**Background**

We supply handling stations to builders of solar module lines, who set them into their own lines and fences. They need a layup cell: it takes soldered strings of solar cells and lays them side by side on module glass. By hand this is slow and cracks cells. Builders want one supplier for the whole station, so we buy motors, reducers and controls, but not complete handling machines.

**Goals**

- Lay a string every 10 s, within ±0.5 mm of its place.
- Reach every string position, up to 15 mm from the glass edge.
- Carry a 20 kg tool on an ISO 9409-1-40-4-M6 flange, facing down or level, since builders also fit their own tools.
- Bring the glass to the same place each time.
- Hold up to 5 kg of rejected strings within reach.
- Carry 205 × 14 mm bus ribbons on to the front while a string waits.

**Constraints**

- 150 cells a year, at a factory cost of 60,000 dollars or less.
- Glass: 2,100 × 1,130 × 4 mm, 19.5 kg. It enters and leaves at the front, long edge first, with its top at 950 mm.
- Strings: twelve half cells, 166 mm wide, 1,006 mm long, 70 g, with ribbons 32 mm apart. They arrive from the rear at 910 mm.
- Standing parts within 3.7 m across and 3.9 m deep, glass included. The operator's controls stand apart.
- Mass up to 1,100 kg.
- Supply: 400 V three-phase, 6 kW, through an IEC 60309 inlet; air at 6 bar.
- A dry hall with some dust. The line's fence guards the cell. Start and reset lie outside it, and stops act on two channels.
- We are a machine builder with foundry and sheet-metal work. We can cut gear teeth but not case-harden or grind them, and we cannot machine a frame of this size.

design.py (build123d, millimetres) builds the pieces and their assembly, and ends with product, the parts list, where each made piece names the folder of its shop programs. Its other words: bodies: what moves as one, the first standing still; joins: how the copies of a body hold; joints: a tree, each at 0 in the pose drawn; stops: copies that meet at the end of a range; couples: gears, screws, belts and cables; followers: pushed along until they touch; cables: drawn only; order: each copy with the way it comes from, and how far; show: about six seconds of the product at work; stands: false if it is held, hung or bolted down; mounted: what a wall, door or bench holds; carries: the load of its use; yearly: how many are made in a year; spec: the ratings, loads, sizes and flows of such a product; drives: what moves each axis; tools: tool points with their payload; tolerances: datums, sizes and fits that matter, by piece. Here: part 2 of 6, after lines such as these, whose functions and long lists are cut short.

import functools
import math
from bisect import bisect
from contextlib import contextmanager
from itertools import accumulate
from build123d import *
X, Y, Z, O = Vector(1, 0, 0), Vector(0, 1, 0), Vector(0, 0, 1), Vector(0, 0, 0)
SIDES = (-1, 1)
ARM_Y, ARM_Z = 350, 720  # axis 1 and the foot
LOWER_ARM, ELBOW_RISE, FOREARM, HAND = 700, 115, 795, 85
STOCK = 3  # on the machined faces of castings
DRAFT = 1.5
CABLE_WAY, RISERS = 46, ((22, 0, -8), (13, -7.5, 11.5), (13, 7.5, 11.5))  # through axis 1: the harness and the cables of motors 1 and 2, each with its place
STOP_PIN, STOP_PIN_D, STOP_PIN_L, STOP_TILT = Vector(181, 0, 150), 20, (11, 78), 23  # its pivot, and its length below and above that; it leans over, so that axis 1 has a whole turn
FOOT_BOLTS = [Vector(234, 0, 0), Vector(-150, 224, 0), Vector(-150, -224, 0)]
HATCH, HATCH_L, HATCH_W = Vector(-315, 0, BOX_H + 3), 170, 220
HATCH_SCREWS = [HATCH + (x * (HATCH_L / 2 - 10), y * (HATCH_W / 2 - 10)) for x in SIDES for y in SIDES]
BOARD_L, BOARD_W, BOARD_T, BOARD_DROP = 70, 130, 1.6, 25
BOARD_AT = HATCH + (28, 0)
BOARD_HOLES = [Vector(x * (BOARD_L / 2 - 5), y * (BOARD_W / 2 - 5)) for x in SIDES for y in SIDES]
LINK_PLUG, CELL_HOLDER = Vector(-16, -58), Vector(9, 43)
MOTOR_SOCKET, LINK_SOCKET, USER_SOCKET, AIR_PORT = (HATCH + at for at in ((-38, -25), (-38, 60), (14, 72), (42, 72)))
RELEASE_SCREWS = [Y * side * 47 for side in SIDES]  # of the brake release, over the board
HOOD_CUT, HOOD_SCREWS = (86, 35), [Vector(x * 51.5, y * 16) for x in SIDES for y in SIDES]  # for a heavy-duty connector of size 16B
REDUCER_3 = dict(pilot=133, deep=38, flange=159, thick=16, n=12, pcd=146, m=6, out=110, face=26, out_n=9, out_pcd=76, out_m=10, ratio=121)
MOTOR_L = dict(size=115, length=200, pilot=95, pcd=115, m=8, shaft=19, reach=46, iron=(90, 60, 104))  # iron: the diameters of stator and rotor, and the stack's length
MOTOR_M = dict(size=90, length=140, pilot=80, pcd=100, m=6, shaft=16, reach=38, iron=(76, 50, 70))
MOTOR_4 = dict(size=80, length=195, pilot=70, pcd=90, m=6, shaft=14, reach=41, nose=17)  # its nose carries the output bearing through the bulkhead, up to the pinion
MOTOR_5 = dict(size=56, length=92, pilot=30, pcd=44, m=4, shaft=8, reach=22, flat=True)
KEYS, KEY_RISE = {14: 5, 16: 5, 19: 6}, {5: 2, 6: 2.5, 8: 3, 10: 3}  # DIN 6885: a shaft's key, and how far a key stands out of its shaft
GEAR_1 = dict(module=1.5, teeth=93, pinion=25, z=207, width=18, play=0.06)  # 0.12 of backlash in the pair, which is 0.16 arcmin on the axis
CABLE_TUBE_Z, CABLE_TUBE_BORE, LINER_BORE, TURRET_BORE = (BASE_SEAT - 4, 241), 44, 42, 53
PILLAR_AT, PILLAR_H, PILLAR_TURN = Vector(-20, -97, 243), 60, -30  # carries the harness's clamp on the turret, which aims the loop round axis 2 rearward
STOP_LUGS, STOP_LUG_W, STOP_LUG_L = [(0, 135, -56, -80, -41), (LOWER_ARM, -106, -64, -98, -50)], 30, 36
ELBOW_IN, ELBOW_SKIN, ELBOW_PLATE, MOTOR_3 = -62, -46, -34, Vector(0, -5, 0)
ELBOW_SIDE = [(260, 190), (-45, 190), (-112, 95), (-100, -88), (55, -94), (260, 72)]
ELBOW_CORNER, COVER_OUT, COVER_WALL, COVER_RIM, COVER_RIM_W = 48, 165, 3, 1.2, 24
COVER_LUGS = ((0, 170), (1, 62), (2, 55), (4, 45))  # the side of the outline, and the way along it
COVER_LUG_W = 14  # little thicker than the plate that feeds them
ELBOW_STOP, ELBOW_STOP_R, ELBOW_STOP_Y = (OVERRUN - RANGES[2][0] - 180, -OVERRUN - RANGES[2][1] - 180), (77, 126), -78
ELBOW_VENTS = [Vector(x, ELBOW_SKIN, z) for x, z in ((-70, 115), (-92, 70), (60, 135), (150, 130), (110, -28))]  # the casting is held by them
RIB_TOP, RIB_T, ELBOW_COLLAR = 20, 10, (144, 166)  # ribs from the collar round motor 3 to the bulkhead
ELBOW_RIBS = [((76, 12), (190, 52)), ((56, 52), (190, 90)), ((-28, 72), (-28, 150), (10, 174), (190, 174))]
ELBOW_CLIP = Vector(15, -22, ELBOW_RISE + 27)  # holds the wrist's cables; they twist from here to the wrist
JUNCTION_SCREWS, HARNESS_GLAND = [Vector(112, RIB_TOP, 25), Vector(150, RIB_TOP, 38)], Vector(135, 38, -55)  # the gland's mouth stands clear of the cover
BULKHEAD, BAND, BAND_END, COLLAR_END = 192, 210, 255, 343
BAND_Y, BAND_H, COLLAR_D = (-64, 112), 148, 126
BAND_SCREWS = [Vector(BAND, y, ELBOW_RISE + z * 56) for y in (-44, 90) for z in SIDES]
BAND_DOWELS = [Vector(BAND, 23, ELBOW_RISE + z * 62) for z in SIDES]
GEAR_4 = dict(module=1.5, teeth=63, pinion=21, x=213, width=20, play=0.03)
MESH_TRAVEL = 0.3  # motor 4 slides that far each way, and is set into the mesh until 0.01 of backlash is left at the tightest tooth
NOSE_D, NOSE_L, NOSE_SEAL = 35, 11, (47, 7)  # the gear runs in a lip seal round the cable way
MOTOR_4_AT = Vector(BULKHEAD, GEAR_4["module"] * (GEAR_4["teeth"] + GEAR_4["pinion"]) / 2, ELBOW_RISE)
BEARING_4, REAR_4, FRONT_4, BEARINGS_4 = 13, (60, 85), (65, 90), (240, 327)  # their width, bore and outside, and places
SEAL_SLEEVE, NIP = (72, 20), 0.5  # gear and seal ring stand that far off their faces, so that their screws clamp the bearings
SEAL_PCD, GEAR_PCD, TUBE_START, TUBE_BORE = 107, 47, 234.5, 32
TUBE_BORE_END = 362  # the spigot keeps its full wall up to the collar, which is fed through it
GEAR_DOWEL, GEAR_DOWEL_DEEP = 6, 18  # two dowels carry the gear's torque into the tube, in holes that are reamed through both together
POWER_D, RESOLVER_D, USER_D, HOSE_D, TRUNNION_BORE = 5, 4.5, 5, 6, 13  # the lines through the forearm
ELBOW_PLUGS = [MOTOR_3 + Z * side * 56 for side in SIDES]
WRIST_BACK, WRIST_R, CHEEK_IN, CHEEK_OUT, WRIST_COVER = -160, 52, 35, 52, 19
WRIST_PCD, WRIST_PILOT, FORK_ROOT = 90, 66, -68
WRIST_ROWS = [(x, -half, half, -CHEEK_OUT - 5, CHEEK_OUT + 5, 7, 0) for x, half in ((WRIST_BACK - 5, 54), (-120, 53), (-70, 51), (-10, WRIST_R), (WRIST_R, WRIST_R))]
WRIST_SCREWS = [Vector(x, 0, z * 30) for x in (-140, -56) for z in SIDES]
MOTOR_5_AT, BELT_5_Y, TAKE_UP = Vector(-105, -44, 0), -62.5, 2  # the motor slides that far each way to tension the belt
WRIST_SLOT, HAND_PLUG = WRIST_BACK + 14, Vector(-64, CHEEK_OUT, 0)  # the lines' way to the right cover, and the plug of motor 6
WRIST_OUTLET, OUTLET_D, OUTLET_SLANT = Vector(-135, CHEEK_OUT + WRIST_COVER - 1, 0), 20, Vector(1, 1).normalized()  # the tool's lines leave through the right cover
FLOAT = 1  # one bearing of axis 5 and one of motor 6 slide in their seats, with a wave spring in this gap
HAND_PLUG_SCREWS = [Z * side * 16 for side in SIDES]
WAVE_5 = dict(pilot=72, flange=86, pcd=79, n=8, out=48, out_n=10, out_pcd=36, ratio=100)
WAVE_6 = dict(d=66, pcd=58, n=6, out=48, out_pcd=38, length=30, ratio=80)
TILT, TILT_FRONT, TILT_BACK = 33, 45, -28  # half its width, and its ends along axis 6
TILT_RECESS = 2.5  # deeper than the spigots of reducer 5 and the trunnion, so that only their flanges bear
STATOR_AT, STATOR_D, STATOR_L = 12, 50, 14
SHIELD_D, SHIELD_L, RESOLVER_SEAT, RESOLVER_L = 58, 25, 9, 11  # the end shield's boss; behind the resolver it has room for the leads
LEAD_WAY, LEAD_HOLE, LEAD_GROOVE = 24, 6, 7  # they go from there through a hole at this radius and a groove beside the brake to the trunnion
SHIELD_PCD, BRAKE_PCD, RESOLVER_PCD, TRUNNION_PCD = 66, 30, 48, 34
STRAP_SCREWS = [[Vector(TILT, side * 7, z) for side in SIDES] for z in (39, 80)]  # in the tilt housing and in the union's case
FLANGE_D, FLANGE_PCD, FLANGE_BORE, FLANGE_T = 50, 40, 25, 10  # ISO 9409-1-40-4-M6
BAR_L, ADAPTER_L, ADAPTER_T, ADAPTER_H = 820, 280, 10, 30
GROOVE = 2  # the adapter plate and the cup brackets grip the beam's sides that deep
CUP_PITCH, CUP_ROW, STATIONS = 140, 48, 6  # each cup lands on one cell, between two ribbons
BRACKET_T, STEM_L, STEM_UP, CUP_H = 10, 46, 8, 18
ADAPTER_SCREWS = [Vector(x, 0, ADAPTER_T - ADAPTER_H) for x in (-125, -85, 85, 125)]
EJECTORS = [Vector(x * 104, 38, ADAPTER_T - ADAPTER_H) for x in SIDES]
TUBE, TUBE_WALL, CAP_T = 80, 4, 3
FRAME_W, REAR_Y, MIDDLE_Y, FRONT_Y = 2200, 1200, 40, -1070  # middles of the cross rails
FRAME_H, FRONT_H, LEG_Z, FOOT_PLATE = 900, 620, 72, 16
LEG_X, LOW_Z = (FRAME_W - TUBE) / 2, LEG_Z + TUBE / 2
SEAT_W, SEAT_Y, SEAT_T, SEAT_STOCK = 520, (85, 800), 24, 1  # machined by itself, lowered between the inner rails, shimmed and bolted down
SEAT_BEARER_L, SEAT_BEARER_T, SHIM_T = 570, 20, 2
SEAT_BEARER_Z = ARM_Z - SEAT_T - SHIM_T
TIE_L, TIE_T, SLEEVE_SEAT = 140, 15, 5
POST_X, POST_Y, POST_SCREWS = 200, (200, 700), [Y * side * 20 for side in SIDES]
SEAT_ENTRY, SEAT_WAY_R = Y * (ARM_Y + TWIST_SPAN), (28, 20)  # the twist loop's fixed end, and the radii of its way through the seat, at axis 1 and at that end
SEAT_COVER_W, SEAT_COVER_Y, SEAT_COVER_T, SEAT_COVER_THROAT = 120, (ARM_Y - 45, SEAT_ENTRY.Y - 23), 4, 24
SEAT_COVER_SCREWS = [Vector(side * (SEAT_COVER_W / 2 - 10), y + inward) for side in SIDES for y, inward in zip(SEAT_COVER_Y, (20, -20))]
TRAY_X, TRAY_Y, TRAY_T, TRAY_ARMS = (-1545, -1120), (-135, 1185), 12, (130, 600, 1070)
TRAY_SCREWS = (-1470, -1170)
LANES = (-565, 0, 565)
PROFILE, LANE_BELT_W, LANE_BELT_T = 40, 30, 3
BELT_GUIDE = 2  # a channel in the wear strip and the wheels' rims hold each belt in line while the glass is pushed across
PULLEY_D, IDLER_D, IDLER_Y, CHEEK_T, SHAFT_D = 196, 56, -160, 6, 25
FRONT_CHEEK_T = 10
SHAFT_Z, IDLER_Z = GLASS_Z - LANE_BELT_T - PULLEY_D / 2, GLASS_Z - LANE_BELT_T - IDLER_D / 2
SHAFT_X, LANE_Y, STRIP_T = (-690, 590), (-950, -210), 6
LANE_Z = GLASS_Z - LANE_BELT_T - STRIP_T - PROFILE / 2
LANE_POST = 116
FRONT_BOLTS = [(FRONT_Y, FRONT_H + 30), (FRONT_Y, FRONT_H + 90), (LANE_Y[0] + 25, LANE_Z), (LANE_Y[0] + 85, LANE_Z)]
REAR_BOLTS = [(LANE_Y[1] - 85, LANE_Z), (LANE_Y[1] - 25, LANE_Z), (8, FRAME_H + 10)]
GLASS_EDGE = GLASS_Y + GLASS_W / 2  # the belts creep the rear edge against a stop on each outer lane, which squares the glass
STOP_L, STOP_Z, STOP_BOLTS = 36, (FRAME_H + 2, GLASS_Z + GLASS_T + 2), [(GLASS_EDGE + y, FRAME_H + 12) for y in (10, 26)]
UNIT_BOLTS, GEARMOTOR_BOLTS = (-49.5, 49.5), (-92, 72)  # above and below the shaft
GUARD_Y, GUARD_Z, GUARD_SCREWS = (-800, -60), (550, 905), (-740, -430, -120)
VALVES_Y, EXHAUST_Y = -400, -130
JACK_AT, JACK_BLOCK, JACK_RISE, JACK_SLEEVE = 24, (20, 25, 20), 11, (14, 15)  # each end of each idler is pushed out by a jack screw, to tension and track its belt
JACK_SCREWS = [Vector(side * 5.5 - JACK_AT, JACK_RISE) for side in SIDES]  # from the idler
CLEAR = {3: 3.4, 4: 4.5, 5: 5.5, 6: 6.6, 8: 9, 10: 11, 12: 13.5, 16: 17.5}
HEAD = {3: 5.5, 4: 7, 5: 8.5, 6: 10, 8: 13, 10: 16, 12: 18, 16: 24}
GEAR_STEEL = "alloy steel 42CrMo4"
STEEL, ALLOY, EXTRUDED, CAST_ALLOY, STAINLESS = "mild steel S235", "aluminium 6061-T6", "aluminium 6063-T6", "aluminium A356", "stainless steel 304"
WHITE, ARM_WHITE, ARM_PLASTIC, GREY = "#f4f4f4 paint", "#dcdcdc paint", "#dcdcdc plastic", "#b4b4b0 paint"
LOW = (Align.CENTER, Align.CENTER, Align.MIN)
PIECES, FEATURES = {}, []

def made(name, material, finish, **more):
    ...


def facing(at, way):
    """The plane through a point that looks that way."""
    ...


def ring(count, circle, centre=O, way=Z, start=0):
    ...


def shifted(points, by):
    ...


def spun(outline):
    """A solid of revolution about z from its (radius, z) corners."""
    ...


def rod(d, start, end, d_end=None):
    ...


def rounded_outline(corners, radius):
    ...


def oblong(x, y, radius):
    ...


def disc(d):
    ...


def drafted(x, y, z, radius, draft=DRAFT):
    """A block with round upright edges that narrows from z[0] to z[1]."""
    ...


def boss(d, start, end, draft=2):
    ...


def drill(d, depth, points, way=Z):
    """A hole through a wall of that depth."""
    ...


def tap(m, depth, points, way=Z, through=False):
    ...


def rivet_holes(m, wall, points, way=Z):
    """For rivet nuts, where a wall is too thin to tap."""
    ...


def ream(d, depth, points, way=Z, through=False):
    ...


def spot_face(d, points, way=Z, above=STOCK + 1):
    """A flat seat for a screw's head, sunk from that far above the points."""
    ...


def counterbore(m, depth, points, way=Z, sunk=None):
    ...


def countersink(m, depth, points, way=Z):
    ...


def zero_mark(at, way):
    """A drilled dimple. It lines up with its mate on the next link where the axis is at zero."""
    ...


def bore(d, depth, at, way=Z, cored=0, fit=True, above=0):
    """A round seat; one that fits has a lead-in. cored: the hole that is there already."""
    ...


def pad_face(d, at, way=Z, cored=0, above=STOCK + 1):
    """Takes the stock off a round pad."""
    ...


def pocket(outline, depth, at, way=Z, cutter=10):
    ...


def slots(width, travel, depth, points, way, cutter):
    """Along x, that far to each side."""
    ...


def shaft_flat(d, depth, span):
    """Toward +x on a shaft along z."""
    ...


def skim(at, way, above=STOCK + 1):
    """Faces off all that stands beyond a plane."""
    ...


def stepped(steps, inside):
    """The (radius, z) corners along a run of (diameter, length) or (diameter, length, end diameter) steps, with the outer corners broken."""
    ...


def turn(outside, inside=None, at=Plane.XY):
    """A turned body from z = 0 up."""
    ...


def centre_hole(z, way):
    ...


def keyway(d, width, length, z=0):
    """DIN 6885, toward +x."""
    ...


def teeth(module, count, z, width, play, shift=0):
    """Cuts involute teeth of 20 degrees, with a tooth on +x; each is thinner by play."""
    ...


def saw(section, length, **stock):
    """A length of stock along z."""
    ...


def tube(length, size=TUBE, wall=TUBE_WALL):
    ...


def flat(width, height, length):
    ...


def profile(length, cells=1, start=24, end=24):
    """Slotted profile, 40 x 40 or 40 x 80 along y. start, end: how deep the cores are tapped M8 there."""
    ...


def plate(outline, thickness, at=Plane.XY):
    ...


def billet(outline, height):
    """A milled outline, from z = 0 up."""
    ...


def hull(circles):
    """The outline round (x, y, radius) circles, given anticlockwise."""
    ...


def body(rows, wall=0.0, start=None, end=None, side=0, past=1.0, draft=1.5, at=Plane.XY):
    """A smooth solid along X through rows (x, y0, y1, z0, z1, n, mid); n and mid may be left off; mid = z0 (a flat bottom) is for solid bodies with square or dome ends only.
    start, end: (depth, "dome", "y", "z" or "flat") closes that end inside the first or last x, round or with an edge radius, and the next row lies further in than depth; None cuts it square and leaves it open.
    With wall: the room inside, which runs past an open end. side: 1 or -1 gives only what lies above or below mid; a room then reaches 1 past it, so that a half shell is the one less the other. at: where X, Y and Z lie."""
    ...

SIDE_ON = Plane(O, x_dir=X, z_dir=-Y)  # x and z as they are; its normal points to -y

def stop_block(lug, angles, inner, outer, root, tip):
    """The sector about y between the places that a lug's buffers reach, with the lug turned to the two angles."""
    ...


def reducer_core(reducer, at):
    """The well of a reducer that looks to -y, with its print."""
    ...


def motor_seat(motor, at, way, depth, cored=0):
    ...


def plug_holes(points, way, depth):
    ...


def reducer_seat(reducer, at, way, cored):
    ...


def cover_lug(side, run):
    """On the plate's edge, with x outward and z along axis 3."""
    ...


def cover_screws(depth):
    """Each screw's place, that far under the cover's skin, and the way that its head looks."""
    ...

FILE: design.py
def elbow_rib(start, end):
    start, end = (Vector(x, ELBOW_PLATE, z) for x, z in (start, end))
    half = RIB_T / 2 + 1
    return Plane(start, x_dir=end - start, z_dir=Y) * drafted((-3, (end - start).length + 3), (-half, half), (-1, RIB_TOP - ELBOW_PLATE - 1), 4)


@functools.cache
def elbow_body():
    with BuildPart() as part:
        edge = rounded_outline(ELBOW_SIDE, ELBOW_CORNER).outer_wire()
        add(Solid.make_loft([Pos(0, y, 0) * (SIDE_ON * wire) for y, wire in ((ELBOW_PLATE, edge), (ELBOW_SKIN, edge.offset_2d(-1)))], ruled=True))
        split(bisect_by=facing(X * (BAND + STOCK), X), keep=Keep.BOTTOM)
        add(boss(REDUCER_3["flange"] + 3, Y * ELBOW_PLATE, Y * (ELBOW_IN - STOCK)))
        add(boss(REDUCER_3["flange"] + 3, Y * ELBOW_PLATE, MOTOR_3 + Y * STOCK))
        add([SIDE_ON * drafted((BULKHEAD - 6, BAND + 5.5), (ELBOW_RISE - 70, ELBOW_RISE + 70), (-ELBOW_PLATE, -end), 8, 1.1) for end in (-58, 104)])  # bulkhead
        add([cover_lug(*lug) * drafted((-21, -COVER_WALL - 0.05), (-COVER_LUG_W / 2, COVER_LUG_W / 2), (-1, 20), 3) for lug in COVER_LUGS])
        lean = (RIB_TOP - ELBOW_PLATE) * math.tan(math.radians(DRAFT))
        inner, outer = (d / 2 for d in ELBOW_COLLAR)
        add(facing(Y * ELBOW_PLATE, Y) * spun([(inner - lean, 0), (outer, 0), (outer - lean, RIB_TOP - ELBOW_PLATE), (inner, RIB_TOP - ELBOW_PLATE)]))
        add([elbow_rib(start, end) for rib in ELBOW_RIBS for start, end in zip(rib, rib[1:])])
        add([boss(20, (at.X, ELBOW_PLATE, at.Z), at + Y * STOCK) for at in JUNCTION_SCREWS])
        add(boss(28, (ELBOW_CLIP.X, ELBOW_PLATE, ELBOW_CLIP.Z), ELBOW_CLIP + Y * STOCK))
        add(stop_block(STOP_LUGS[1], ELBOW_STOP, *ELBOW_STOP_R, ELBOW_SKIN + 1, ELBOW_STOP_Y))
    return part.part


@made("Elbow housing", CAST_ALLOY, ARM_WHITE)
def make_elbow_housing():
    with BuildPart() as part:
        add(elbow_body())
        add(reducer_core(REDUCER_3, Y * ELBOW_IN), mode=Mode.SUBTRACT)
        pad_face(REDUCER_3["flange"] + 5, Y * ELBOW_IN, -Y, 110, 17)
        reducer_seat(REDUCER_3, Y * ELBOW_IN, -Y, 0)
        drill(5.5, ELBOW_PLATE - ELBOW_SKIN, ELBOW_VENTS, -Y)
        for at, way in cover_screws(COVER_WALL):
            tap(4, 11, [at], way)
        pad_face(ELBOW_COLLAR[0] - 4, MOTOR_3, Y)
        motor_seat(MOTOR_M, MOTOR_3, Y, 18)
        plug_holes(ELBOW_PLUGS, Y, 18)
        pocket(oblong((-30, 0), (-85, 85), 11), 85, MOTOR_4_AT + Y * 42, Y, cutter=20)  # seat of motor 4
        skim(X * BAND, X, 6)
        slots(MOTOR_4["pilot"] + 0.02, MESH_TRAVEL, BAND - BULKHEAD + 1, [MOTOR_4_AT + X * (BAND - BULKHEAD)], X, 20)
        tap(MOTOR_4["m"], BAND - BULKHEAD, ring(4, MOTOR_4["pcd"], MOTOR_4_AT + X * (BAND - BULKHEAD), X, 45), X, through=True)
        bore(*NOSE_SEAL, Vector(BAND, 0, ELBOW_RISE), X)
        bore(NOSE_D + 3, 25 - NOSE_SEAL[1], Vector(BAND - NOSE_SEAL[1], 0, ELBOW_RISE), X, fit=False)
        tap(8, 15, BAND_SCREWS, X)
        ream(6, 9, BAND_DOWELS, X)
        spot_face(30, [ELBOW_CLIP], Y)
        tap(5, 9, [ELBOW_CLIP], Y)
        spot_face(20, JUNCTION_SCREWS, Y)
        tap(5, 12, JUNCTION_SCREWS, Y)
        zero_mark(Vector(0, ELBOW_SKIN, -86), -Y)
    return part.part


CREASE = Plane((40, 52, 190), z_dir=(-0.175, 0.17, 0.97))  # the facet at the top of the cover, toward its rear right corner
FLANK = Plane((BAND, BAND_Y[1], 0), z_dir=(0.32, 0.95, 0))


BEAD = Plane(CREASE.origin, x_dir=Vector(-0.8, 0.55, 0) - CREASE.z_dir * CREASE.z_dir.dot(Vector(-0.8, 0.55, 0)), z_dir=CREASE.z_dir) * Pos(56, -13, -2)


@functools.cache
def cover_body(inset):
    with BuildPart() as part:
        outline = rounded_outline(ELBOW_SIDE, ELBOW_CORNER).outer_wire()
        extrude(Pos(0, ELBOW_PLATE, 0) * (SIDE_ON * Face(outline.offset_2d(-inset) if inset else outline)), COVER_OUT - inset - ELBOW_PLATE, Y, taper=DRAFT)
        fillet(part.faces().sort_by(Axis.Y)[-1].edges(), 36 - inset)
        for plane in (CREASE, FLANK):
            split(bisect_by=plane.offset(-inset), keep=Keep.BOTTOM)
    return part.part


def harness_notch():
    """The harness comes in from below."""
    return Solid.extrude(Pos(HARNESS_GLAND.X, ELBOW_PLATE, -70) * hull([(0, -10, 25), (0, HARNESS_GLAND.Y - ELBOW_PLATE, 22)]), Z * 90)


@functools.cache
def cover_skin():
    """With the raised band round its open edge."""
    return cover_body(0).fuse(cover_body(-COVER_RIM).split(facing(Y * (ELBOW_PLATE + COVER_RIM_W), -Y)))


@functools.cache
def elbow_cover_moulding():
    with BuildPart() as part:
        add(cover_skin())
        add([cover_body(COVER_WALL), harness_notch()], mode=Mode.SUBTRACT)
        split(bisect_by=Plane((BAND - 0.5, ELBOW_PLATE, 0), z_dir=(1, 0.013, 0)), keep=Keep.BOTTOM)
        with BuildSketch(Plane(BEAD)):
            SlotOverall(98, 24)
        extrude(amount=3.1, taper=30)
    return part.part


@made("Elbow cover", "ABS", ARM_PLASTIC)
def make_elbow_cover():
    with BuildPart() as part:
        add(elbow_cover_moulding())
        for at, way in cover_screws(-COVER_RIM):
            drill(CLEAR[4], COVER_WALL + COVER_RIM, [at], way)
    return part.part


def along_x(x):
    return facing((x, 0, 0), X)  # its x is y, its y is z


@functools.cache
def gearcase_body():
    """About axis 4."""
    with BuildPart() as part:
        add(along_x(0) * drafted(BAND_Y, (-BAND_H / 2, BAND_H / 2), (BAND - STOCK, BAND_END), 20))
        fillet(part.faces().sort_by(Axis.X)[-1].edges(), 7)
        add(boss(COLLAR_D - 1.5, X * (BAND_END - 15), X * (COLLAR_END + STOCK), 1.05))
    return part.part


@functools.cache
def gearcase_core():
    room = Solid.extrude(along_x(BAND - 30) * hull([(0, 0, 53), (MOTOR_4_AT.Y + 4, 0, 34)]), X * 56)
    ends = (BAND, BEARINGS_4[0] + 3, BEARINGS_4[0] + BEARING_4 + 5, COLLAR_END + 30)
    return room.fuse(*[rod(d, X * start, X * end) for d, start, end in zip((72, REAR_4[1] - 6, FRONT_4[1] - 6), ends, ends[1:])])


GEARCASE_PLUGS = [Vector(233, y, BAND_H / 2 - 2) for y in (-25, 45)]  # grease in and air out


@made("Gearcase", CAST_ALLOY, ARM_WHITE)
def make_gearcase():
    with BuildPart() as part:
        add(gearcase_body())
        add(gearcase_core(), mode=Mode.SUBTRACT)
        skim(X * BAND, -X)
        ream(6.02, 9, shifted(BAND_DOWELS, Z * -ELBOW_RISE), -X)
        skim(X * COLLAR_END, X)
        step = BEARINGS_4[0] + BEARING_4 + 2  # the rear bearing passes the front one's seat freely; both seats are N7, for aluminium that runs warm
        bore(FRONT_4[1] - 0.025, COLLAR_END - step, X * COLLAR_END, X, FRONT_4[1] - 6)
        bore(REAR_4[1] - 0.025, step - BEARINGS_4[0], X * step, X, REAR_4[1] - 6)
        bore(77, 5, X * BEARINGS_4[0], X, 70, fit=False)
        tap(5, 12, ring(6, SEAL_PCD, X * COLLAR_END, X), X)
        spot_face(HEAD[8] + 1, shifted(BAND_SCREWS, Vector(BAND_END - BAND - 13, 0, -ELBOW_RISE)), X, 13)
        drill(CLEAR[8], BAND_END - BAND - 13, shifted(BAND_SCREWS, Z * -ELBOW_RISE), -X)
        spot_face(18, GEARCASE_PLUGS)
        plug_holes(GEARCASE_PLUGS, Z, 40)
    return part.part


WRIST_FACE = FOREARM + WRIST_BACK
TUBE_SKIN = [(59, 360), (59, 365), (55, 372), (46, 378), (40, 386), (38.5, 420), (36, 575), (38, 590), (50, WRIST_FACE - 14), (53, WRIST_FACE - 8)]


@functools.cache
def forearm_body():
    """Along z, which is axis 4."""
    with BuildPart() as part:
        with BuildSketch(Plane.XZ):
            with BuildLine():
                Polyline((59, 362), (58, 358), (35, 356), (35, 257), (32.5, 255), (32.5, TUBE_START - 2), (0, TUBE_START - STOCK), (0, WRIST_FACE + 7), (36, WRIST_FACE + 6), (37, WRIST_FACE + 3), (53, WRIST_FACE + 2), TUBE_SKIN[-1])
                Spline((59, 362), *TUBE_SKIN[2:5], tangents=[(0, 1), (-0.1, 1)])
                Line(TUBE_SKIN[4], TUBE_SKIN[6])
                Spline(*TUBE_SKIN[6:], tangents=[(-0.02, 1), (0.3, 1)])
            make_face()
        revolve(axis=Axis.Z)
    return part.part


@functools.cache
def forearm_core():
    return spun([(0, TUBE_START - 40), (TUBE_BORE / 2, TUBE_START - 40), (TUBE_BORE / 2, TUBE_BORE_END), (30, 385), (28, 580), (27, WRIST_FACE + 45), (0, WRIST_FACE + 45)])


RELIEF_4 = (BEARINGS_4[0] + BEARING_4 + 5, BEARINGS_4[1] - 2)
TUBE_SPIGOT = [(REAR_4[0] + 0.03, RELIEF_4[0] - TUBE_START), (FRONT_4[0] - 0.5, RELIEF_4[1] - RELIEF_4[0] - 1), (FRONT_4[0] - 0.5, 1, FRONT_4[0] + 0.03), (FRONT_4[0] + 0.03, 2 + BEARING_4 + SEAL_SLEEVE[1]), (120, 1)]
TUBE_PILOT = [(110, 1), (WRIST_PILOT - 0.03, 4)]


@made("Forearm tube", CAST_ALLOY, ARM_WHITE)
def make_forearm_tube():
    with BuildPart() as part:
        add(forearm_body())
        add(forearm_core(), mode=Mode.SUBTRACT)
        spigot = [(r, z + TUBE_START) for r, z in stepped(TUBE_SPIGOT, False)[:-4]]
        pilot = [(r, z + WRIST_FACE - 1) for r, z in stepped(TUBE_PILOT, False)[4:]]
        add(spun([(0, 200), (0, TUBE_START), *spigot, (70, spigot[-1][1]), (70, 200)]), mode=Mode.SUBTRACT)
        add(spun([(70, WRIST_FACE), *pilot, (0, pilot[-1][1]), (0, 700), (70, 700)]), mode=Mode.SUBTRACT)
        FEATURES.append(dict(kind="ends", spigot=spigot, pilot=pilot))
        tap(5, 16, ring(6, GEAR_PCD, Z * TUBE_START), -Z)
        ream(GEAR_DOWEL, GEAR_DOWEL_DEEP, ring(2, GEAR_PCD, Z * TUBE_START, start=30), -Z)
        screws = ring(6, WRIST_PCD, Z * WRIST_FACE, start=30)
        for at in screws:  # flutes for the heads
            way = X * math.copysign(1, at.X) if abs(at.X) > 1 else Y * math.copysign(1, at.Y)
            pocket(oblong((-8.5, 8.5), (-23, 23), 3.5), 56.5 - at.dot(way), at + way * (51 - at.dot(way)) - Z * 35, way, cutter=6)
        drill(CLEAR[6], 12, screws)
        zero_mark(Vector(0, 59, 363), Y)
    return part.part


@functools.cache
def wrist_body():
    skin = body(WRIST_ROWS, end=(WRIST_R, "z"), at=Plane(O, x_dir=X, z_dir=Y))
    for side in SIDES:  # draft on the rear face
        skin = skin.split(Plane(X * (WRIST_BACK - 4), z_dir=(1, side * 0.022, 0)))
    return skin


@functools.cache
def wrist_cores():
    """The fork's gap, and the room for motor 5."""
    gap = rounded_outline([(FORK_ROOT, -36), (FORK_ROOT - 18, -62), (FORK_ROOT - 18, -85), (85, -85), (85, 85), (FORK_ROOT - 18, 85), (FORK_ROOT - 18, 62), (FORK_ROOT, 36)], 8)
    slab = Solid.extrude(Pos(0, -CHEEK_IN, 0) * (SIDE_ON * gap), Y * 2 * CHEEK_IN)
    return slab.fuse(rod(60, Y * -90, Y * -CHEEK_IN), rod(32, Y * CHEEK_IN, Y * 90)), rod(54, MOTOR_5_AT + Y * STOCK, MOTOR_5_AT + Y * 150)

@made("Wrist housing", CAST_ALLOY, ARM_WHITE)
def make_wrist_housing():
    with BuildPart() as part:
        add(wrist_body())
        add(wrist_cores(), mode=Mode.SUBTRACT)
        cheek = CHEEK_OUT - CHEEK_IN
        for side in SIDES:
            skim(Y * side * CHEEK_OUT, Y * side, 6)
            tap(4, 9, shifted(WRIST_SCREWS, Y * side * CHEEK_OUT), Y * side)
        bore(WAVE_5["pilot"], cheek + 1, Y * -CHEEK_OUT, -Y, 58)
        tap(3, 8, ring(WAVE_5["n"], WAVE_5["pcd"], Y * -CHEEK_OUT, -Y, 22.5), -Y)
        wall = CHEEK_OUT + MOTOR_5_AT.Y
        slots(MOTOR_5["pilot"] + 0.4, TAKE_UP, wall + 4, [MOTOR_5_AT - Y * wall], -Y, 10)
        slots(4.6, TAKE_UP, wall + 1, ring(4, MOTOR_5["pcd"], MOTOR_5_AT - Y * wall, -Y, 45), -Y, 4)
        bore(60, CHEEK_OUT - MOTOR_5_AT.Y, Vector(MOTOR_5_AT.X, CHEEK_OUT, 0), Y, 0, fit=False)
        bore(58.03, 7 + FLOAT, Y * CHEEK_OUT, Y, 30)
        bore(52, cheek - 6 - FLOAT, Y * (CHEEK_OUT - 7 - FLOAT), Y, 30, fit=False)
        pocket(oblong((-7, 7), (-14, 14), 5.5), 30, Vector(WRIST_SLOT, CHEEK_OUT, 0), Y)
        tap(3, 7, shifted(HAND_PLUG_SCREWS, HAND_PLUG), Y)
        skim(X * WRIST_BACK, -X)
        bore(WRIST_PILOT, 5, X * WRIST_BACK, -X)
        bore(56, 16, X * (WRIST_BACK + 5), -X, fit=False)
        tap(6, 15, ring(6, WRIST_PCD, X * WRIST_BACK, -X, 30), -X)
        pocket(oblong((-14, 14), (-19, 19), 6), 6, Vector(-126, 0, 54), Z)
        pocket(oblong((-2.6, 2.6), (-62, 62), 2.55), 3, Vector(-104, 0, 54), Z, cutter=4)  # a groove across its top
        zero_mark(Vector(0, CHEEK_IN + 5, WRIST_R - 0.5), Z)
    return part.part


WRIST_COVER_HOLES, WRIST_COVER_WALL = [Vector(p.X, p.Z, 0) for p in WRIST_SCREWS], 2.5


@functools.cache
def wrist_cover_body(inset):
    with BuildPart() as part:
        extrude(hull([(0, 0, 48 - inset), (-140, 28, 16 - inset), (-140, -28, 16 - inset)]), WRIST_COVER - inset, Z, taper=DRAFT)
        fillet(part.faces().sort_by(Axis.Z)[-1].edges(), 9 - inset)
    return part.part


@functools.cache
def wrist_cover_room():
    """Round the four wells for the screws."""
    return wrist_cover_body(WRIST_COVER_WALL).cut(*[boss(13, p + Z * WRIST_COVER, p, 1.2) for p in WRIST_COVER_HOLES])


@made("Wrist cover", "ABS", ARM_PLASTIC)
def make_wrist_cover():
    with BuildPart() as part:
        add(wrist_cover_body(0))
        add(wrist_cover_room(), mode=Mode.SUBTRACT)
        add([boss(9, p + Z * WRIST_COVER, p + Z * WRIST_COVER_WALL, 1.2) for p in WRIST_COVER_HOLES], mode=Mode.SUBTRACT)
        add([rod(CLEAR[4], p, p + Z * WRIST_COVER) for p in WRIST_COVER_HOLES], mode=Mode.SUBTRACT)
        with Locations(X * WRIST_OUTLET.X):  # for the tool's lines; on the left it is plugged
            Cylinder(OUTLET_D / 2, WRIST_COVER, align=LOW, mode=Mode.SUBTRACT)
    return part.part


# ---------------------------------------------------------------- the arm: milled and turned pieces
def tilt_side(side, count, circle, start):
    return ring(count, circle, Y * side * TILT, Y, start)


def lead_groove(start, end):
    """Between two radii, toward the trunnion, as seen from behind the hand."""
    return oblong((-LEAD_GROOVE / 2, LEAD_GROOVE / 2), (-end, -start), LEAD_GROOVE / 2 - 0.05)


@made("Tilt housing", ALLOY, ARM_WHITE)
def make_tilt_housing():
    """Along z, which is axis 6, from its rear face; y is axis 5."""
    length, centre = TILT_FRONT - TILT_BACK, Z * -TILT_BACK
    with BuildPart() as part:
        billet(oblong((-TILT, TILT), (-TILT, TILT), 11), length)
        bore(STATOR_D + 0.05, STATOR_AT + STATOR_L - TILT_BACK, O, -Z)
        bore(STATOR_D - 2, 7, centre + Z * (STATOR_AT + STATOR_L), -Z, fit=False)
        bore(20.99, 6, centre + Z * (STATOR_AT + STATOR_L + 7), -Z)
        tap(4, 9, ring(4, SHIELD_PCD, start=45), -Z)
        bore(40, 3, Z * length)
        bore(18, 4, Z * (length - 3), fit=False)
        tap(3, 8, ring(WAVE_6["n"], WAVE_6["pcd"], Z * length))
        for side in SIDES:
            bore(20, TILT_RECESS, centre + Y * side * TILT, Y * side)
        tap(4, 6.2, shifted(tilt_side(-1, WAVE_5["out_n"], WAVE_5["out_pcd"], 0), centre), -Y)
        tap(4, 7.2, shifted(tilt_side(1, 4, TRUNNION_PCD, 45), centre), Y)
        drill(12, 10 - TILT_RECESS, [centre + Y * (TILT - TILT_RECESS)], Y)
        pocket(lead_groove(18, LEAD_WAY + 5), -TILT_BACK - 3, O, -Z, cutter=6)
        tap(3, 8, shifted(STRAP_SCREWS[0], centre), X)
        pocket(oblong((-10, 10), (-10, 10), 3.5), 1.5, centre - X * TILT, -X, cutter=6)
        zero_mark(centre + (-TILT, 19, 0), -X)
        zero_mark(Vector(-TILT, 0, length - 15), -X)
    return part.part


@made("End shield", ALLOY, ARM_WHITE)
def make_end_shield():
    """Carries the rear bearing, the brake and the resolver of axis 6."""
    with BuildPart() as part:
        turn([(STATOR_D, 3), (76, 4), (SHIELD_D, SHIELD_L - 7)], [(21.02, 6 + FLOAT), (17, RESOLVER_SEAT - 6 - FLOAT), (37.05, SHIELD_L - RESOLVER_SEAT)])
        drill(CLEAR[4], 4, ring(4, SHIELD_PCD, Z * 7, start=45))
        for k in range(4):
            pocket(Rot(0, 0, 90 * k) * oblong((-30, 30), (TILT, 50), 6), 4.5, Z * 7)
        tap(3, 7, ring(2, RESOLVER_PCD, Z * SHIELD_L))
        counterbore(3, RESOLVER_SEAT, ring(2, BRAKE_PCD, Z * RESOLVER_SEAT, start=90), sunk=RESOLVER_SEAT - 4.5)
        pocket(lead_groove(13, LEAD_WAY + LEAD_GROOVE / 2), SHIELD_L - RESOLVER_SEAT - RESOLVER_L, Z * SHIELD_L, cutter=6)
        drill(LEAD_HOLE, RESOLVER_SEAT + RESOLVER_L, [(0, -LEAD_WAY, RESOLVER_SEAT + RESOLVER_L)])
    return part.part


@made("Resolver cap", ALLOY, ARM_WHITE)
def make_resolver_cap():
    with BuildPart() as part:
        plate(disc(SHIELD_D), 3)
        drill(CLEAR[3], 3, ring(2, RESOLVER_PCD, Z * 3))
    return part.part


@made("Rotor shaft", "alloy steel 42CrMo4", "steel")
def make_rotor_shaft():
    """Axis 6, from its resolver end."""
    with BuildPart() as part:
        turn([(7.97, 14), (12.01, 5), (13.97, 34), (25.97, 20), (29, 2), (14, 4), (12.01, 5), (7.97, 22)])
        shaft_flat(14, 0.85, (15, 41))  # for the brake's hub
        shaft_flat(8, 0.65, (89, 110))  # for the wave generator
        centre_hole(0, -Z)
    return part.part


@made("Trunnion", "steel C45", "blackened steel")
def make_trunnion():
    """Hollow, for the cable of axis 6."""
    with BuildPart() as part:
        turn([(19.98, 2), (45.01, 19), (49, 3)], [(TRUNNION_BORE, 14), (TRUNNION_BORE, 10, 23)])
        counterbore(4, 22, ring(4, TRUNNION_PCD, Z * 24, start=45), sunk=8)
    return part.part


FLANGE_SCREWS = ring(8, WAVE_6["out_pcd"], Z * FLANGE_T, start=22.5)


@made("Tool flange", "steel C45", "blackened steel")
def make_tool_flange():
    with BuildPart() as part:
        turn([(FLANGE_D, FLANGE_T)], [(20, 4), (FLANGE_BORE, FLANGE_T - 4)])
        tap(6, FLANGE_T, ring(4, FLANGE_PCD, Z * FLANGE_T, start=45), through=True)
        ream(5.98, FLANGE_T, [(FLANGE_PCD / 2, 0, FLANGE_T)], through=True)
        spot_face(HEAD[4] + 0.5, shifted(FLANGE_SCREWS, Z * -4.5), Z, 4.5)
        drill(CLEAR[4], FLANGE_T - 4.5, shifted(FLANGE_SCREWS, Z * -4.5))
        zero_mark(Vector(-FLANGE_D / 2, 0, 3), -X)
    return part.part


@made("Cable tube", "steel C45", "blackened steel")
def make_cable_tube():
    """Stands in the base and guides the harness through axis 1. Its flange squeezes an O-ring from 2 to 1.6 against the reducer."""
    length = CABLE_TUBE_Z[1] - CABLE_TUBE_Z[0]
    with BuildPart() as part:
        turn([(63.95, 2.4), (54, 1.6), (50, length - 4)], [(CABLE_TUBE_BORE, length)])
    return part.part


@made("Clamp pillar", "free-cutting steel 11SMnPb30", "zinc steel")
def make_clamp_pillar():
    """Stands on a stud in the turret."""
    with BuildPart() as part:
        saw(Face(Wire.make_polygon(ring(6, 19 / math.cos(math.pi / 6)))), PILLAR_H, type="hex", af=19)
        tap(8, 17, [O], -Z)
        tap(5, 10, [Z * PILLAR_H])
    return part.part


@made("Stop pin", "alloy steel 42CrMo4", "zinc steel")
def make_stop_pin():
    """Stands in the base's column on a cross pin. A crash bends it, and it is then replaced."""
    with BuildPart() as part:
        turn([(STOP_PIN_D - 0.1, sum(STOP_PIN_L))])
        drill(10.2, STOP_PIN_D, [(STOP_PIN_D / 2, 0, STOP_PIN_L[0])], X)
    return part.part


@made("Locating sleeve", "steel C45", "blackened steel")
def make_locating_sleeve():
    with BuildPart() as part:
        turn([(24.95, 14)], [(17, 14)])
    return part.part


def gear_blank(gear, count, shift=0):
    return gear["module"] * (count + 2 + 2 * shift)


@made("Centre gear", GEAR_STEEL, "steel")
def make_centre_gear():
    with BuildPart() as part:
        turn([(gear_blank(GEAR_1, GEAR_1["teeth"]), GEAR_1["width"])], [(69.96, GEAR_1["width"])])
        keyway(70, 10, GEAR_1["width"])
        teeth(GEAR_1["module"], GEAR_1["teeth"], 0, GEAR_1["width"], GEAR_1["play"])
    return part.part


def pinion(gear, motor):
    """Keyed, and shrunk warm onto the motor's shaft."""
    turn([(gear_blank(gear, gear["pinion"]), gear["width"] + 1)], [(motor["shaft"] - 0.03, gear["width"] + 1)])
    keyway(motor["shaft"], KEYS[motor["shaft"]], gear["width"] + 1)
    teeth(gear["module"], gear["pinion"], 0, gear["width"] + 1, gear["play"])


@made("Turret pinion", GEAR_STEEL, "steel")
def make_turret_pinion():
    with BuildPart() as part:
        pinion(GEAR_1, MOTOR_L)
    return part.part


@made("Forearm pinion", GEAR_STEEL, "steel")
def make_forearm_pinion():
    with BuildPart() as part:
        pinion(GEAR_4, MOTOR_4)
    return part.part


@made("Forearm gear", GEAR_STEEL, "steel")
def make_forearm_gear():
    hub = BEARINGS_4[0] - GEAR_4["x"] - GEAR_4["width"]
    web = TUBE_START - NIP - GEAR_4["x"]
    with BuildPart() as part:
        turn([(NOSE_D, NOSE_L), (gear_blank(GEAR_4, GEAR_4["teeth"]), GEAR_4["width"]), (68, hub)], [(NOSE_D - 7, NOSE_L + web), (REAR_4[0] + 0.06, BEARINGS_4[0] - TUBE_START + NIP)])
        counterbore(5, web, ring(6, GEAR_PCD, Z * NOSE_L), -Z)
        ream(GEAR_DOWEL, web, ring(2, GEAR_PCD, Z * NOSE_L, start=30), -Z, through=True)
        teeth(GEAR_4["module"], GEAR_4["teeth"], NOSE_L, GEAR_4["width"], GEAR_4["play"])
    return part.part


SPACER_L = BEARINGS_4[1] - BEARINGS_4[0] - BEARING_4
SPACER_RELIEF = 0.07  # the outer one is ground that much shorter, which takes off the preload that the rings' tight seats add
OUTER_SPACER_L = SPACER_L - SPACER_RELIEF


@made("Inner spacer", "steel C45", "steel")
def make_inner_spacer():
    with BuildPart() as part:
        turn([(68, 2), (72, SPACER_L - 2)], [(REAR_4[0] + 0.2, 4), (FRONT_4[0] + 0.2, SPACER_L - 4)])
    return part.part


@made("Outer spacer", "steel C45", "steel")
def make_outer_spacer():
    with BuildPart() as part:
        turn([(REAR_4[1] - 0.2, 4), (FRONT_4[1] - 0.2, OUTER_SPACER_L - 4)], [(78, 8), (83, OUTER_SPACER_L - 8)])
    return part.part


@made("Seal ring", ALLOY, ARM_WHITE)
def make_seal_ring():
    with BuildPart() as part:
        turn([(FRONT_4[1] - 0.08, 3 + NIP), (COLLAR_D - 3, 15 - NIP)], [(82, 7), (90, 11)])
        counterbore(5, 15 - NIP, ring(6, SEAL_PCD, Z * 18))
        zero_mark(Vector(0, (COLLAR_D - 3) / 2, 14), Y)
    return part.part


def cut_out(plane, wall):
    """The opening and the rivet nuts' holes for a rectangular connector or a cable entry."""
    long, wide = HOOD_CUT
    add(Solid.extrude(plane * oblong((-long / 2, long / 2), (-wide / 2, wide / 2), 3), plane.z_dir * -wall), mode=Mode.SUBTRACT)
    rivet_holes(4, wall, [plane.from_local_coords(p) for p in HOOD_SCREWS], plane.z_dir)


@made("Connector plate", STAINLESS, "stainless steel")
def make_connector_plate():
    with BuildPart() as part:
        plate(oblong((-HATCH_L / 2, HATCH_L / 2), (-HATCH_W / 2, HATCH_W / 2), 10), 3)
        drill(CLEAR[5], 3, shifted(HATCH_SCREWS, Z * 3 - HATCH))
        drill(CLEAR[3], 3, shifted(BOARD_HOLES, BOARD_AT + Z * 3 - HATCH))
        drill(25.4, 3, [LINK_SOCKET + Z * 3 - HATCH])
        drill(16.3, 3, [USER_SOCKET + Z * 3 - HATCH])
        drill(12.3, 3, shifted([AIR_PORT, BOARD_AT], Z * 3 - HATCH))
        rivet_holes(4, 3, shifted(RELEASE_SCREWS, BOARD_AT + Z * 3 - HATCH))
        cut_out(Plane(MOTOR_SOCKET + Z * 3 - HATCH, x_dir=Y, z_dir=Z), 3)
    return part.part


@made("Measurement board", "FR4", "green")
def make_measurement_board():
    """Excites the six resolvers and converts each to an angle every 100 us."""
    with BuildPart() as part:
        Box(BOARD_L, BOARD_W, BOARD_T, align=LOW)
        drill(3.2, BOARD_T, shifted([*BOARD_HOLES, *[CELL_HOLDER + X * side * 8.5 for side in SIDES]], Z * BOARD_T))
    return part.part


# ---------------------------------------------------------------- the vacuum bar
BEAM_Z = -ADAPTER_H - PROFILE / 2
HUB_H, HUB_PILOT, UNION_FLANGE, STRAP_T = ADAPTER_H - ADAPTER_T, 4, 12, 1.5  # the union's rotor is the hub between flange and adapter plate
UNION_OUTLETS = [Vector(-12, y, -(HUB_H + UNION_FLANGE) / 2) for y in (41, 48)]
STATION_X = [(k - (STATIONS - 1) / 2) * CUP_PITCH for k in range(STATIONS)]
LAST_STEM = Vector(STATION_X[-1], -CUP_ROW, BEAM_Z - PROFILE / 2 + STEM_UP)
EJECTOR_SCREWS = [at + X * side * 18 for at in EJECTORS for side in SIDES]


@made("Torque strap", STAINLESS, "stainless steel")
def make_torque_strap():
    """Keeps the union's case from turning, and bends to follow its run-out. x runs along axis 6."""
    holes = [Vector(p.Z, p.Y, STRAP_T) for pair in STRAP_SCREWS for p in pair]
    with BuildPart() as part:
        plate(oblong((holes[0].X - 5, holes[-1].X + 5), (-12, 12), 3), STRAP_T)
        drill(CLEAR[3], STRAP_T, holes)
    return part.part


def beam_groove(length, at, way):
    """Along x, and out at both ends."""
    pocket(oblong((-length / 2 - 12, length / 2 + 12), (-PROFILE / 2 - 0.05, PROFILE / 2 + 0.05), 9), GROOVE, at, way, cutter=16)


@made("Adapter plate", ALLOY, "aluminium")
def make_adapter_plate():
    """The union's pilot and the flange's dowel locate it; its groove locates the beam."""
    with BuildPart() as part:
        plate(oblong((-ADAPTER_L / 2, ADAPTER_L / 2), (-54, 28), 8), ADAPTER_T + GROOVE, facing(Z * ADAPTER_T, -Z))
        beam_groove(ADAPTER_L, Z * -GROOVE, -Z)
        bore(FLANGE_BORE, HUB_PILOT + 1, Z * ADAPTER_T)
        ream(6.02, ADAPTER_T + GROOVE, [(0, FLANGE_PCD / 2, ADAPTER_T)], through=True)
        counterbore(6, ADAPTER_T, ring(4, FLANGE_PCD, O, -Z, 45), -Z)
        drill(CLEAR[6], ADAPTER_T, shifted(ADAPTER_SCREWS, Z * ADAPTER_H))
        tap(4, ADAPTER_T + GROOVE, shifted(EJECTOR_SCREWS, Z * ADAPTER_H), through=True)
    return part.part


@made("Bar beam", EXTRUDED, "#8a8c96 anodised")
def make_bar_beam():
    with BuildPart() as part:
        profile(BAR_L, start=0, end=0)
    return part.part


@made("Cup bracket", ALLOY, "aluminium")
def make_cup_bracket():
    with BuildPart() as part:
        plate(oblong((-14, 14), (-CUP_ROW - 12, CUP_ROW + 12), 5), BRACKET_T + GROOVE)
        beam_groove(28, Z * (BRACKET_T + GROOVE), Z)
        drill(CLEAR[6], BRACKET_T, [Z * BRACKET_T])
        ream(8, BRACKET_T + GROOVE, [(0, side * CUP_ROW, BRACKET_T + GROOVE) for side in SIDES], through=True)
        for side in SIDES:
            tap(4, 9.5, [(0, side * (CUP_ROW + 12), BRACKET_T / 2)], Y * side, through=True)
    return part.part


@made("Cup stem", "stainless steel 303", "stainless steel")
def make_cup_stem():
    """Its shoulder bears under the bracket, so that all cups stand level."""
    with BuildPart() as part:
        turn([(10, STEM_L - STEM_UP - BRACKET_T), (7.95, STEM_UP + BRACKET_T)])
        drill(4.2, STEM_L, [Z * STEM_L])
        for z, way in ((0, -Z), (STEM_L, Z)):
            tap(5, 7, [Z * z], way)
    return part.part


# ---------------------------------------------------------------- the frame; rails lie along their z, with y up
CROSS_L, BAY_L, FRONT_BAY_L = FRAME_W - 2 * CAP_T, REAR_Y - MIDDLE_Y - TUBE, MIDDLE_Y - FRONT_Y - TUBE
LANE_FOOT_SCREWS = [Vector(side * 11, 28, 0) for side in SIDES]
VALVE_SCREWS = [Vector(-LEG_X, VALVES_Y + side * 55, FRONT_H) for side in SIDES]
EXHAUST_SCREWS = shifted(VALVE_SCREWS, Y * (EXHAUST_Y - VALVES_Y))
GUARD_SCREW_Z = FRONT_H - TUBE / 2
FRAME_EARTH = Vector(200, REAR_Y + TUBE / 2, FRAME_H - TUBE / 2)


def frame_tube(name, length):
    @made(name, STEEL, WHITE)
    def make():
        with BuildPart() as part:
            tube(length)
        return part.part
    return make


make_bay_rail = frame_tube("Bay rail", BAY_L)
make_low_cross_rail = frame_tube("Low cross rail", FRAME_W - 2 * TUBE)
make_low_front_rail = frame_tube("Low front rail", FRONT_BAY_L)
make_leg = frame_tube("Leg", FRAME_H - TUBE - LEG_Z)
make_front_leg = frame_tube("Front leg", FRONT_H - TUBE - LEG_Z)
make_seat_post = frame_tube("Seat post", SEAT_BEARER_Z - SEAT_BEARER_T - LEG_Z - TUBE)


@made("Seat runner", STEEL, WHITE)
def make_seat_runner():
    """It stands on a foot under each post."""
    with BuildPart() as part:
        tube(BAY_L)
        drill(20, TUBE_WALL, [(0, -TUBE / 2, y - MIDDLE_Y - TUBE / 2) for y in POST_Y], -Y)
    return part.part


@made("Seat tie", STEEL, WHITE)
def make_seat_tie():
    """Between a seat bearer and an inner rail."""
    with BuildPart() as part:
        plate(oblong((-TIE_L / 2, TIE_L / 2), (SEAT_BEARER_Z, FRAME_H - TUBE), 2), TIE_T)
    return part.part


@made("Seat bearer", STEEL, WHITE)
def make_seat_bearer():
    """Welded across two seat posts."""
    with BuildPart() as part:
        plate(oblong((-SEAT_BEARER_L / 2, SEAT_BEARER_L / 2), (-TIE_L / 2, TIE_L / 2), 2), SEAT_BEARER_T)
        tap(12, SEAT_BEARER_T, [p + (side * POST_X, 0, SEAT_BEARER_T) for side in SIDES for p in POST_SCREWS], through=True)
    return part.part


@made("Rear rail", STEEL, WHITE)
def make_rear_rail():
    with BuildPart() as part:
        tube(CROSS_L)
        rivet_holes(6, TUBE_WALL, [(TUBE / 2, 0, CROSS_L / 2 + FRAME_EARTH.X)], X)
    return part.part


@made("Middle rail", STEEL, WHITE)
def make_middle_rail():
    with BuildPart() as part:
        tube(CROSS_L)
        rivet_holes(6, TUBE_WALL, [(p.Y - MIDDLE_Y, TUBE / 2, CROSS_L / 2 + x + p.X) for x in LANES for p in LANE_FOOT_SCREWS], Y)
    return part.part


@made("Front rail", STEEL, WHITE)
def make_front_rail():
    with BuildPart() as part:
        tube(CROSS_L)
        for d, side in ((CLEAR[8], 1), (HEAD[8] + 3, -1)):  # the heads pass through the bottom wall
            drill(d, TUBE_WALL, [(0, side * TUBE / 2, CROSS_L / 2 + x) for x in LANES], Y * side)
    return part.part


def front_side_rail(side):
    start = FRONT_Y + TUBE / 2
    tube(FRONT_BAY_L)
    if side < 0:
        rivet_holes(6, TUBE_WALL, [(0, TUBE / 2, p.Y - start) for p in VALVE_SCREWS + EXHAUST_SCREWS], Y)
    else:
        rivet_holes(6, TUBE_WALL, [(-TUBE / 2, 0, y - start) for y in GUARD_SCREWS], -X)


@made("Left front rail", STEEL, WHITE)
def make_left_front_rail():
    with BuildPart() as part:
        front_side_rail(-1)
    return part.part


@made("Right front rail", STEEL, WHITE)
def make_right_front_rail():
    with BuildPart() as part:
        front_side_rail(1)
    return part.part


@made("Rail cap", STEEL, WHITE)
def make_rail_cap():
    with BuildPart() as part:
        plate(oblong((-TUBE / 2, TUBE / 2), (-TUBE / 2, TUBE / 2), 2 * TUBE_WALL), CAP_T)
    return part.part


@made("Foot plate", STEEL, WHITE)
def make_foot_plate():
    with BuildPart() as part:
        plate(oblong((-TUBE / 2, TUBE / 2), (-TUBE / 2, TUBE / 2), 2 * TUBE_WALL), FOOT_PLATE)
        tap(16, FOOT_PLATE, [Z * FOOT_PLATE], through=True)
    return part.part


SEAT_BOLTS = [Vector(p.Y, ARM_Y - p.X, SEAT_T) for p in FOOT_BOLTS]
SEAT_POSTS = [Vector(side * POST_X, y) for side in SIDES for y in POST_Y]
SEAT_SCREWS = [at + p for at in SEAT_POSTS for p in POST_SCREWS]
SEAT_HOLDS = [Vector(side * (SEAT_W / 2 - 22), y + inward, SEAT_T + SEAT_STOCK) for side in SIDES for y, inward in zip(SEAT_Y, (22, -22))]  # it is held by them to be faced


@made("Seat plate", STEEL, WHITE)
def make_seat_plate():
    with BuildPart() as part:
        plate(oblong((-SEAT_W / 2, SEAT_W / 2), SEAT_Y, 20), SEAT_T + SEAT_STOCK)
        front, rear = SEAT_WAY_R
        way = hull([(0, ARM_Y, front), *[(side * (rear - HOOD_CUT[0] / 2), SEAT_ENTRY.Y, rear) for side in SIDES]])
        extrude(way, SEAT_T + SEAT_STOCK, Z, mode=Mode.SUBTRACT)  # the twist loop drops through as the arm is lowered
        drill(14, 8, SEAT_HOLDS)
        drill(6.6, SEAT_T + SEAT_STOCK, SEAT_HOLDS)
        drill(CLEAR[12], SEAT_T + SEAT_STOCK, shifted(SEAT_SCREWS, Z * (SEAT_T + SEAT_STOCK)))
        skim(Z * SEAT_T, Z)
        for bolt in SEAT_BOLTS[1:]:  # locating sleeves
            bore(25, SLEEVE_SEAT, bolt)
        tap(16, SEAT_T, SEAT_BOLTS, through=True)
        tap(4, 10, [*shifted(HOOD_SCREWS, SEAT_ENTRY), *SEAT_COVER_SCREWS], -Z)
    return part.part


@made("Seat cover", STEEL, WHITE)
def make_seat_cover():
    """Shuts the twist loop's way from below. Its throat slips over the rising lines one by one."""
    with BuildPart() as part:
        plate(oblong((-SEAT_COVER_W / 2, SEAT_COVER_W / 2), SEAT_COVER_Y, 5), SEAT_COVER_T)
        with BuildSketch(), Locations((0, ARM_Y)):
            Circle(CABLE_WAY / 2)
            Rectangle(SEAT_COVER_THROAT, ARM_Y - SEAT_COVER_Y[0], align=(Align.CENTER, Align.MAX))
        extrude(amount=SEAT_COVER_T, mode=Mode.SUBTRACT)
        fillet([edge for edge in part.edges().filter_by(Axis.Z) if math.isclose(abs(edge.center().X), SEAT_COVER_THROAT / 2)], 2)
        drill(CLEAR[4], SEAT_COVER_T, shifted(SEAT_COVER_SCREWS, Z * SEAT_COVER_T))
    return part.part


TRAY_ARM_X = (-1520, TUBE - FRAME_W / 2)


@made("Tray arm", STEEL, WHITE)
def make_tray_arm():
    with BuildPart() as part:
        tube(TRAY_ARM_X[1] - TRAY_ARM_X[0], 40, 3)
        rivet_holes(5, 3, [(0, 20, x - TRAY_ARM_X[0]) for x in TRAY_SCREWS], Y)
    return part.part


@made("Tray", "PP", "#0a84ff plastic")
def make_tray():
    with BuildPart() as part:
        plate(oblong(TRAY_X, TRAY_Y, 4), TRAY_T)
        countersink(5, TRAY_T, [(x, y, TRAY_T) for x in TRAY_SCREWS for y in TRAY_ARMS])
    return part.part


@made("Side guard", "aluminium 5052-H32", "#d5d8e8 anodised")
def make_side_guard():
    with BuildPart() as part:
        plate(oblong(GUARD_Y, GUARD_Z, 10), 3)
        drill(CLEAR[6], 3, [(y, GUARD_SCREW_Z, 3) for y in GUARD_SCREWS])
    return part.part


# ---------------------------------------------------------------- the glass lanes; plates lie with x along the cell's y, and y up
STRIP_SCREWS = (LANE_Y[0] + 140, LANE_Y[1] - 140)


@made("Lane rail", EXTRUDED, "aluminium")
def make_lane_rail():
    with BuildPart() as part:
        profile(LANE_Y[1] - LANE_Y[0], start=0, end=0)
        drill(CLEAR[6], PROFILE, [(PROFILE / 2, 0, y - LANE_Y[0]) for y, _ in FRONT_BOLTS[2:] + REAR_BOLTS[:2]], X)
    return part.part


@made("Lane post", EXTRUDED, "aluminium")
def make_lane_post():
    with BuildPart() as part:
        profile(LANE_POST, start=22, end=0)
        drill(CLEAR[6], PROFILE, [(PROFILE / 2, 0, z - FRONT_H) for _, z in FRONT_BOLTS[:2]], X)
    return part.part


@made("Wear strip", "acetal (POM)", "white plastic")
def make_wear_strip():
    with BuildPart() as part:
        plate(oblong((0.5 - PROFILE / 2, PROFILE / 2 - 0.5), LANE_Y, 3), STRIP_T + BELT_GUIDE)
        pocket(oblong((-LANE_BELT_W / 2 - 0.2, LANE_BELT_W / 2 + 0.2), (LANE_Y[0] - 12, LANE_Y[1] + 12), 9), BELT_GUIDE, Z * (STRIP_T + BELT_GUIDE), cutter=16)
        countersink(6, STRIP_T, [(0, y, STRIP_T) for y in STRIP_SCREWS])
    return part.part

@made("Front cheek", STEEL, "zinc steel")
def make_front_cheek():
    corners = [(-22, -224), (22, -224), (22, -110), (110, 52), (230, 52), (230, 92), (-22, 92), (-40, 25), (-40, -30), (-22, -75)]
    with BuildPart() as part:
        plate(rounded_outline(corners, 8), FRONT_CHEEK_T)
        Cylinder(20, FRONT_CHEEK_T, align=LOW, mode=Mode.SUBTRACT)
        drill(CLEAR[6], FRONT_CHEEK_T, [(y - FRONT_Y, z - SHAFT_Z, FRONT_CHEEK_T) for y, z in FRONT_BOLTS])
        tap(10, FRONT_CHEEK_T, [(0, z, FRONT_CHEEK_T) for z in UNIT_BOLTS + GEARMOTOR_BOLTS], through=True)
    return part.part


@made("Rear cheek", STEEL, "zinc steel")
def make_rear_cheek():
    with BuildPart() as part:
        low, high, front = FRAME_H + 1, LANE_Z + 20, LANE_Y[1] - 100
        plate(rounded_outline([(front, low), (22, low), (22, FRAME_H + 20), (-40, FRAME_H + 20), (-120, high), (front, high)], 6), CHEEK_T)
        drill(CLEAR[6], CHEEK_T, [(y, z, CHEEK_T) for y, z in REAR_BOLTS + STOP_BOLTS])
        tap(5, CHEEK_T, shifted(JACK_SCREWS, Vector(IDLER_Y, IDLER_Z, CHEEK_T)), through=True)
        with BuildSketch():  # the idler slides here to tension the belt
            with Locations((IDLER_Y, IDLER_Z)):
                SlotCenterToCenter(12, CLEAR[6])
        extrude(amount=CHEEK_T, mode=Mode.SUBTRACT)
    return part.part


JACK_BLOCK_Y = 4.5  # its middle, above the jack screw


@made("Jack block", ALLOY, "aluminium")
def make_jack_block():
    """On the outside of a rear cheek or a belt rail."""
    length, _, thick = JACK_BLOCK
    with BuildPart() as part:
        flat(*JACK_BLOCK)
        drill(CLEAR[5], thick, shifted(JACK_SCREWS, Vector(JACK_AT, -JACK_BLOCK_Y, thick)))
        tap(6, length, [(length / 2, -JACK_BLOCK_Y, thick / 2)], X, through=True)
    return part.part


@made("Glass stop", "acetal (POM)", "white plastic")
def make_glass_stop():
    """Between the rear cheeks of an outer lane."""
    with BuildPart() as part:
        flat(PROFILE, STOP_L, STOP_Z[1] - STOP_Z[0])
        drill(CLEAR[6], PROFILE, [(PROFILE / 2, y - GLASS_EDGE - STOP_L / 2, z - STOP_Z[0]) for y, z in STOP_BOLTS], X)
    return part.part


@made("Lane foot", ALLOY, "aluminium")
def make_lane_foot():
    with BuildPart() as part:
        flat(PROFILE, 20, 40)
        drill(CLEAR[6], PROFILE, [(PROFILE / 2, 0, REAR_BOLTS[2][0])], X)
        counterbore(6, 20, [(p.X, 10, p.Y) for p in LANE_FOOT_SCREWS], Y)
    return part.part


PULLEY_W, RIM, RIM_SLOPE = PROFILE - 4, 1, 1.8


def flanged(d, length, rise):
    """Low rims guide the belt, and stay under what it carries."""
    rim = d + 2 * rise
    return [(rim, RIM), (rim, RIM_SLOPE, d), (d, length - 2 * (RIM + RIM_SLOPE)), (d, RIM_SLOPE, rim), (rim, RIM)]


@made("Lane pulley", ALLOY, "aluminium")
def make_lane_pulley():
    with BuildPart() as part:
        turn(flanged(PULLEY_D, PULLEY_W, BELT_GUIDE), [(SHAFT_D + 0.02, PULLEY_W)])
        keyway(SHAFT_D, 8, PULLEY_W)
        drill(9, 62, [(PULLEY_D / 2, 0, PULLEY_W / 2)], X)
        tap(8, 22, [(PULLEY_D / 2 - 62, 0, PULLEY_W / 2)], X, through=True)
    return part.part


@made("Lane shaft", "steel C45", "steel")
def make_lane_shaft():
    length = SHAFT_X[1] - SHAFT_X[0]
    with BuildPart() as part:
        saw(disc(SHAFT_D), length, type="round", d=SHAFT_D)
        pocket(oblong((-4, 4), (-length / 2 - 10, length / 2 + 10), 3.5), 4, Vector(0, SHAFT_D / 2, length / 2), Y, cutter=6)
    return part.part


def idler(outside):
    turn(outside, [(27.98, 8), (25, sum(step[1] for step in outside) - 16), (27.98, 8)])


@made("Lane idler", ALLOY, "aluminium")
def make_lane_idler():
    with BuildPart() as part:
        idler(flanged(IDLER_D, PULLEY_W, BELT_GUIDE))
    return part.part


@made("Lane axle", "steel C45", "steel")
def make_lane_axle():
    with BuildPart() as part:
        turn([(12.01, 10), (16, PROFILE - 20), (12.01, 10)], [(CLEAR[6], PROFILE)])
    return part.part


CYLINDER_X, CYLINDER_L, CYLINDER_H, ALIGNER_T, BLOCK_L = 1013, 48, 42, 12, 60
CYLINDER_SCREWS = [Vector(x, side * 17, CYLINDER_H / 2) for x in (-14, -38) for side in SIDES]
CYLINDER_SUNK = 5.5  # the screws' heads lie below the cylinder's top, clear of the pane's sagging end
CYLINDER_SENSOR = Vector(-40, 49)
BLOCK_SCREWS = [Vector(0, side * 12, 0) for side in SIDES]
BLOCK_X, PUCK_Z = CYLINDER_X + 12, 934
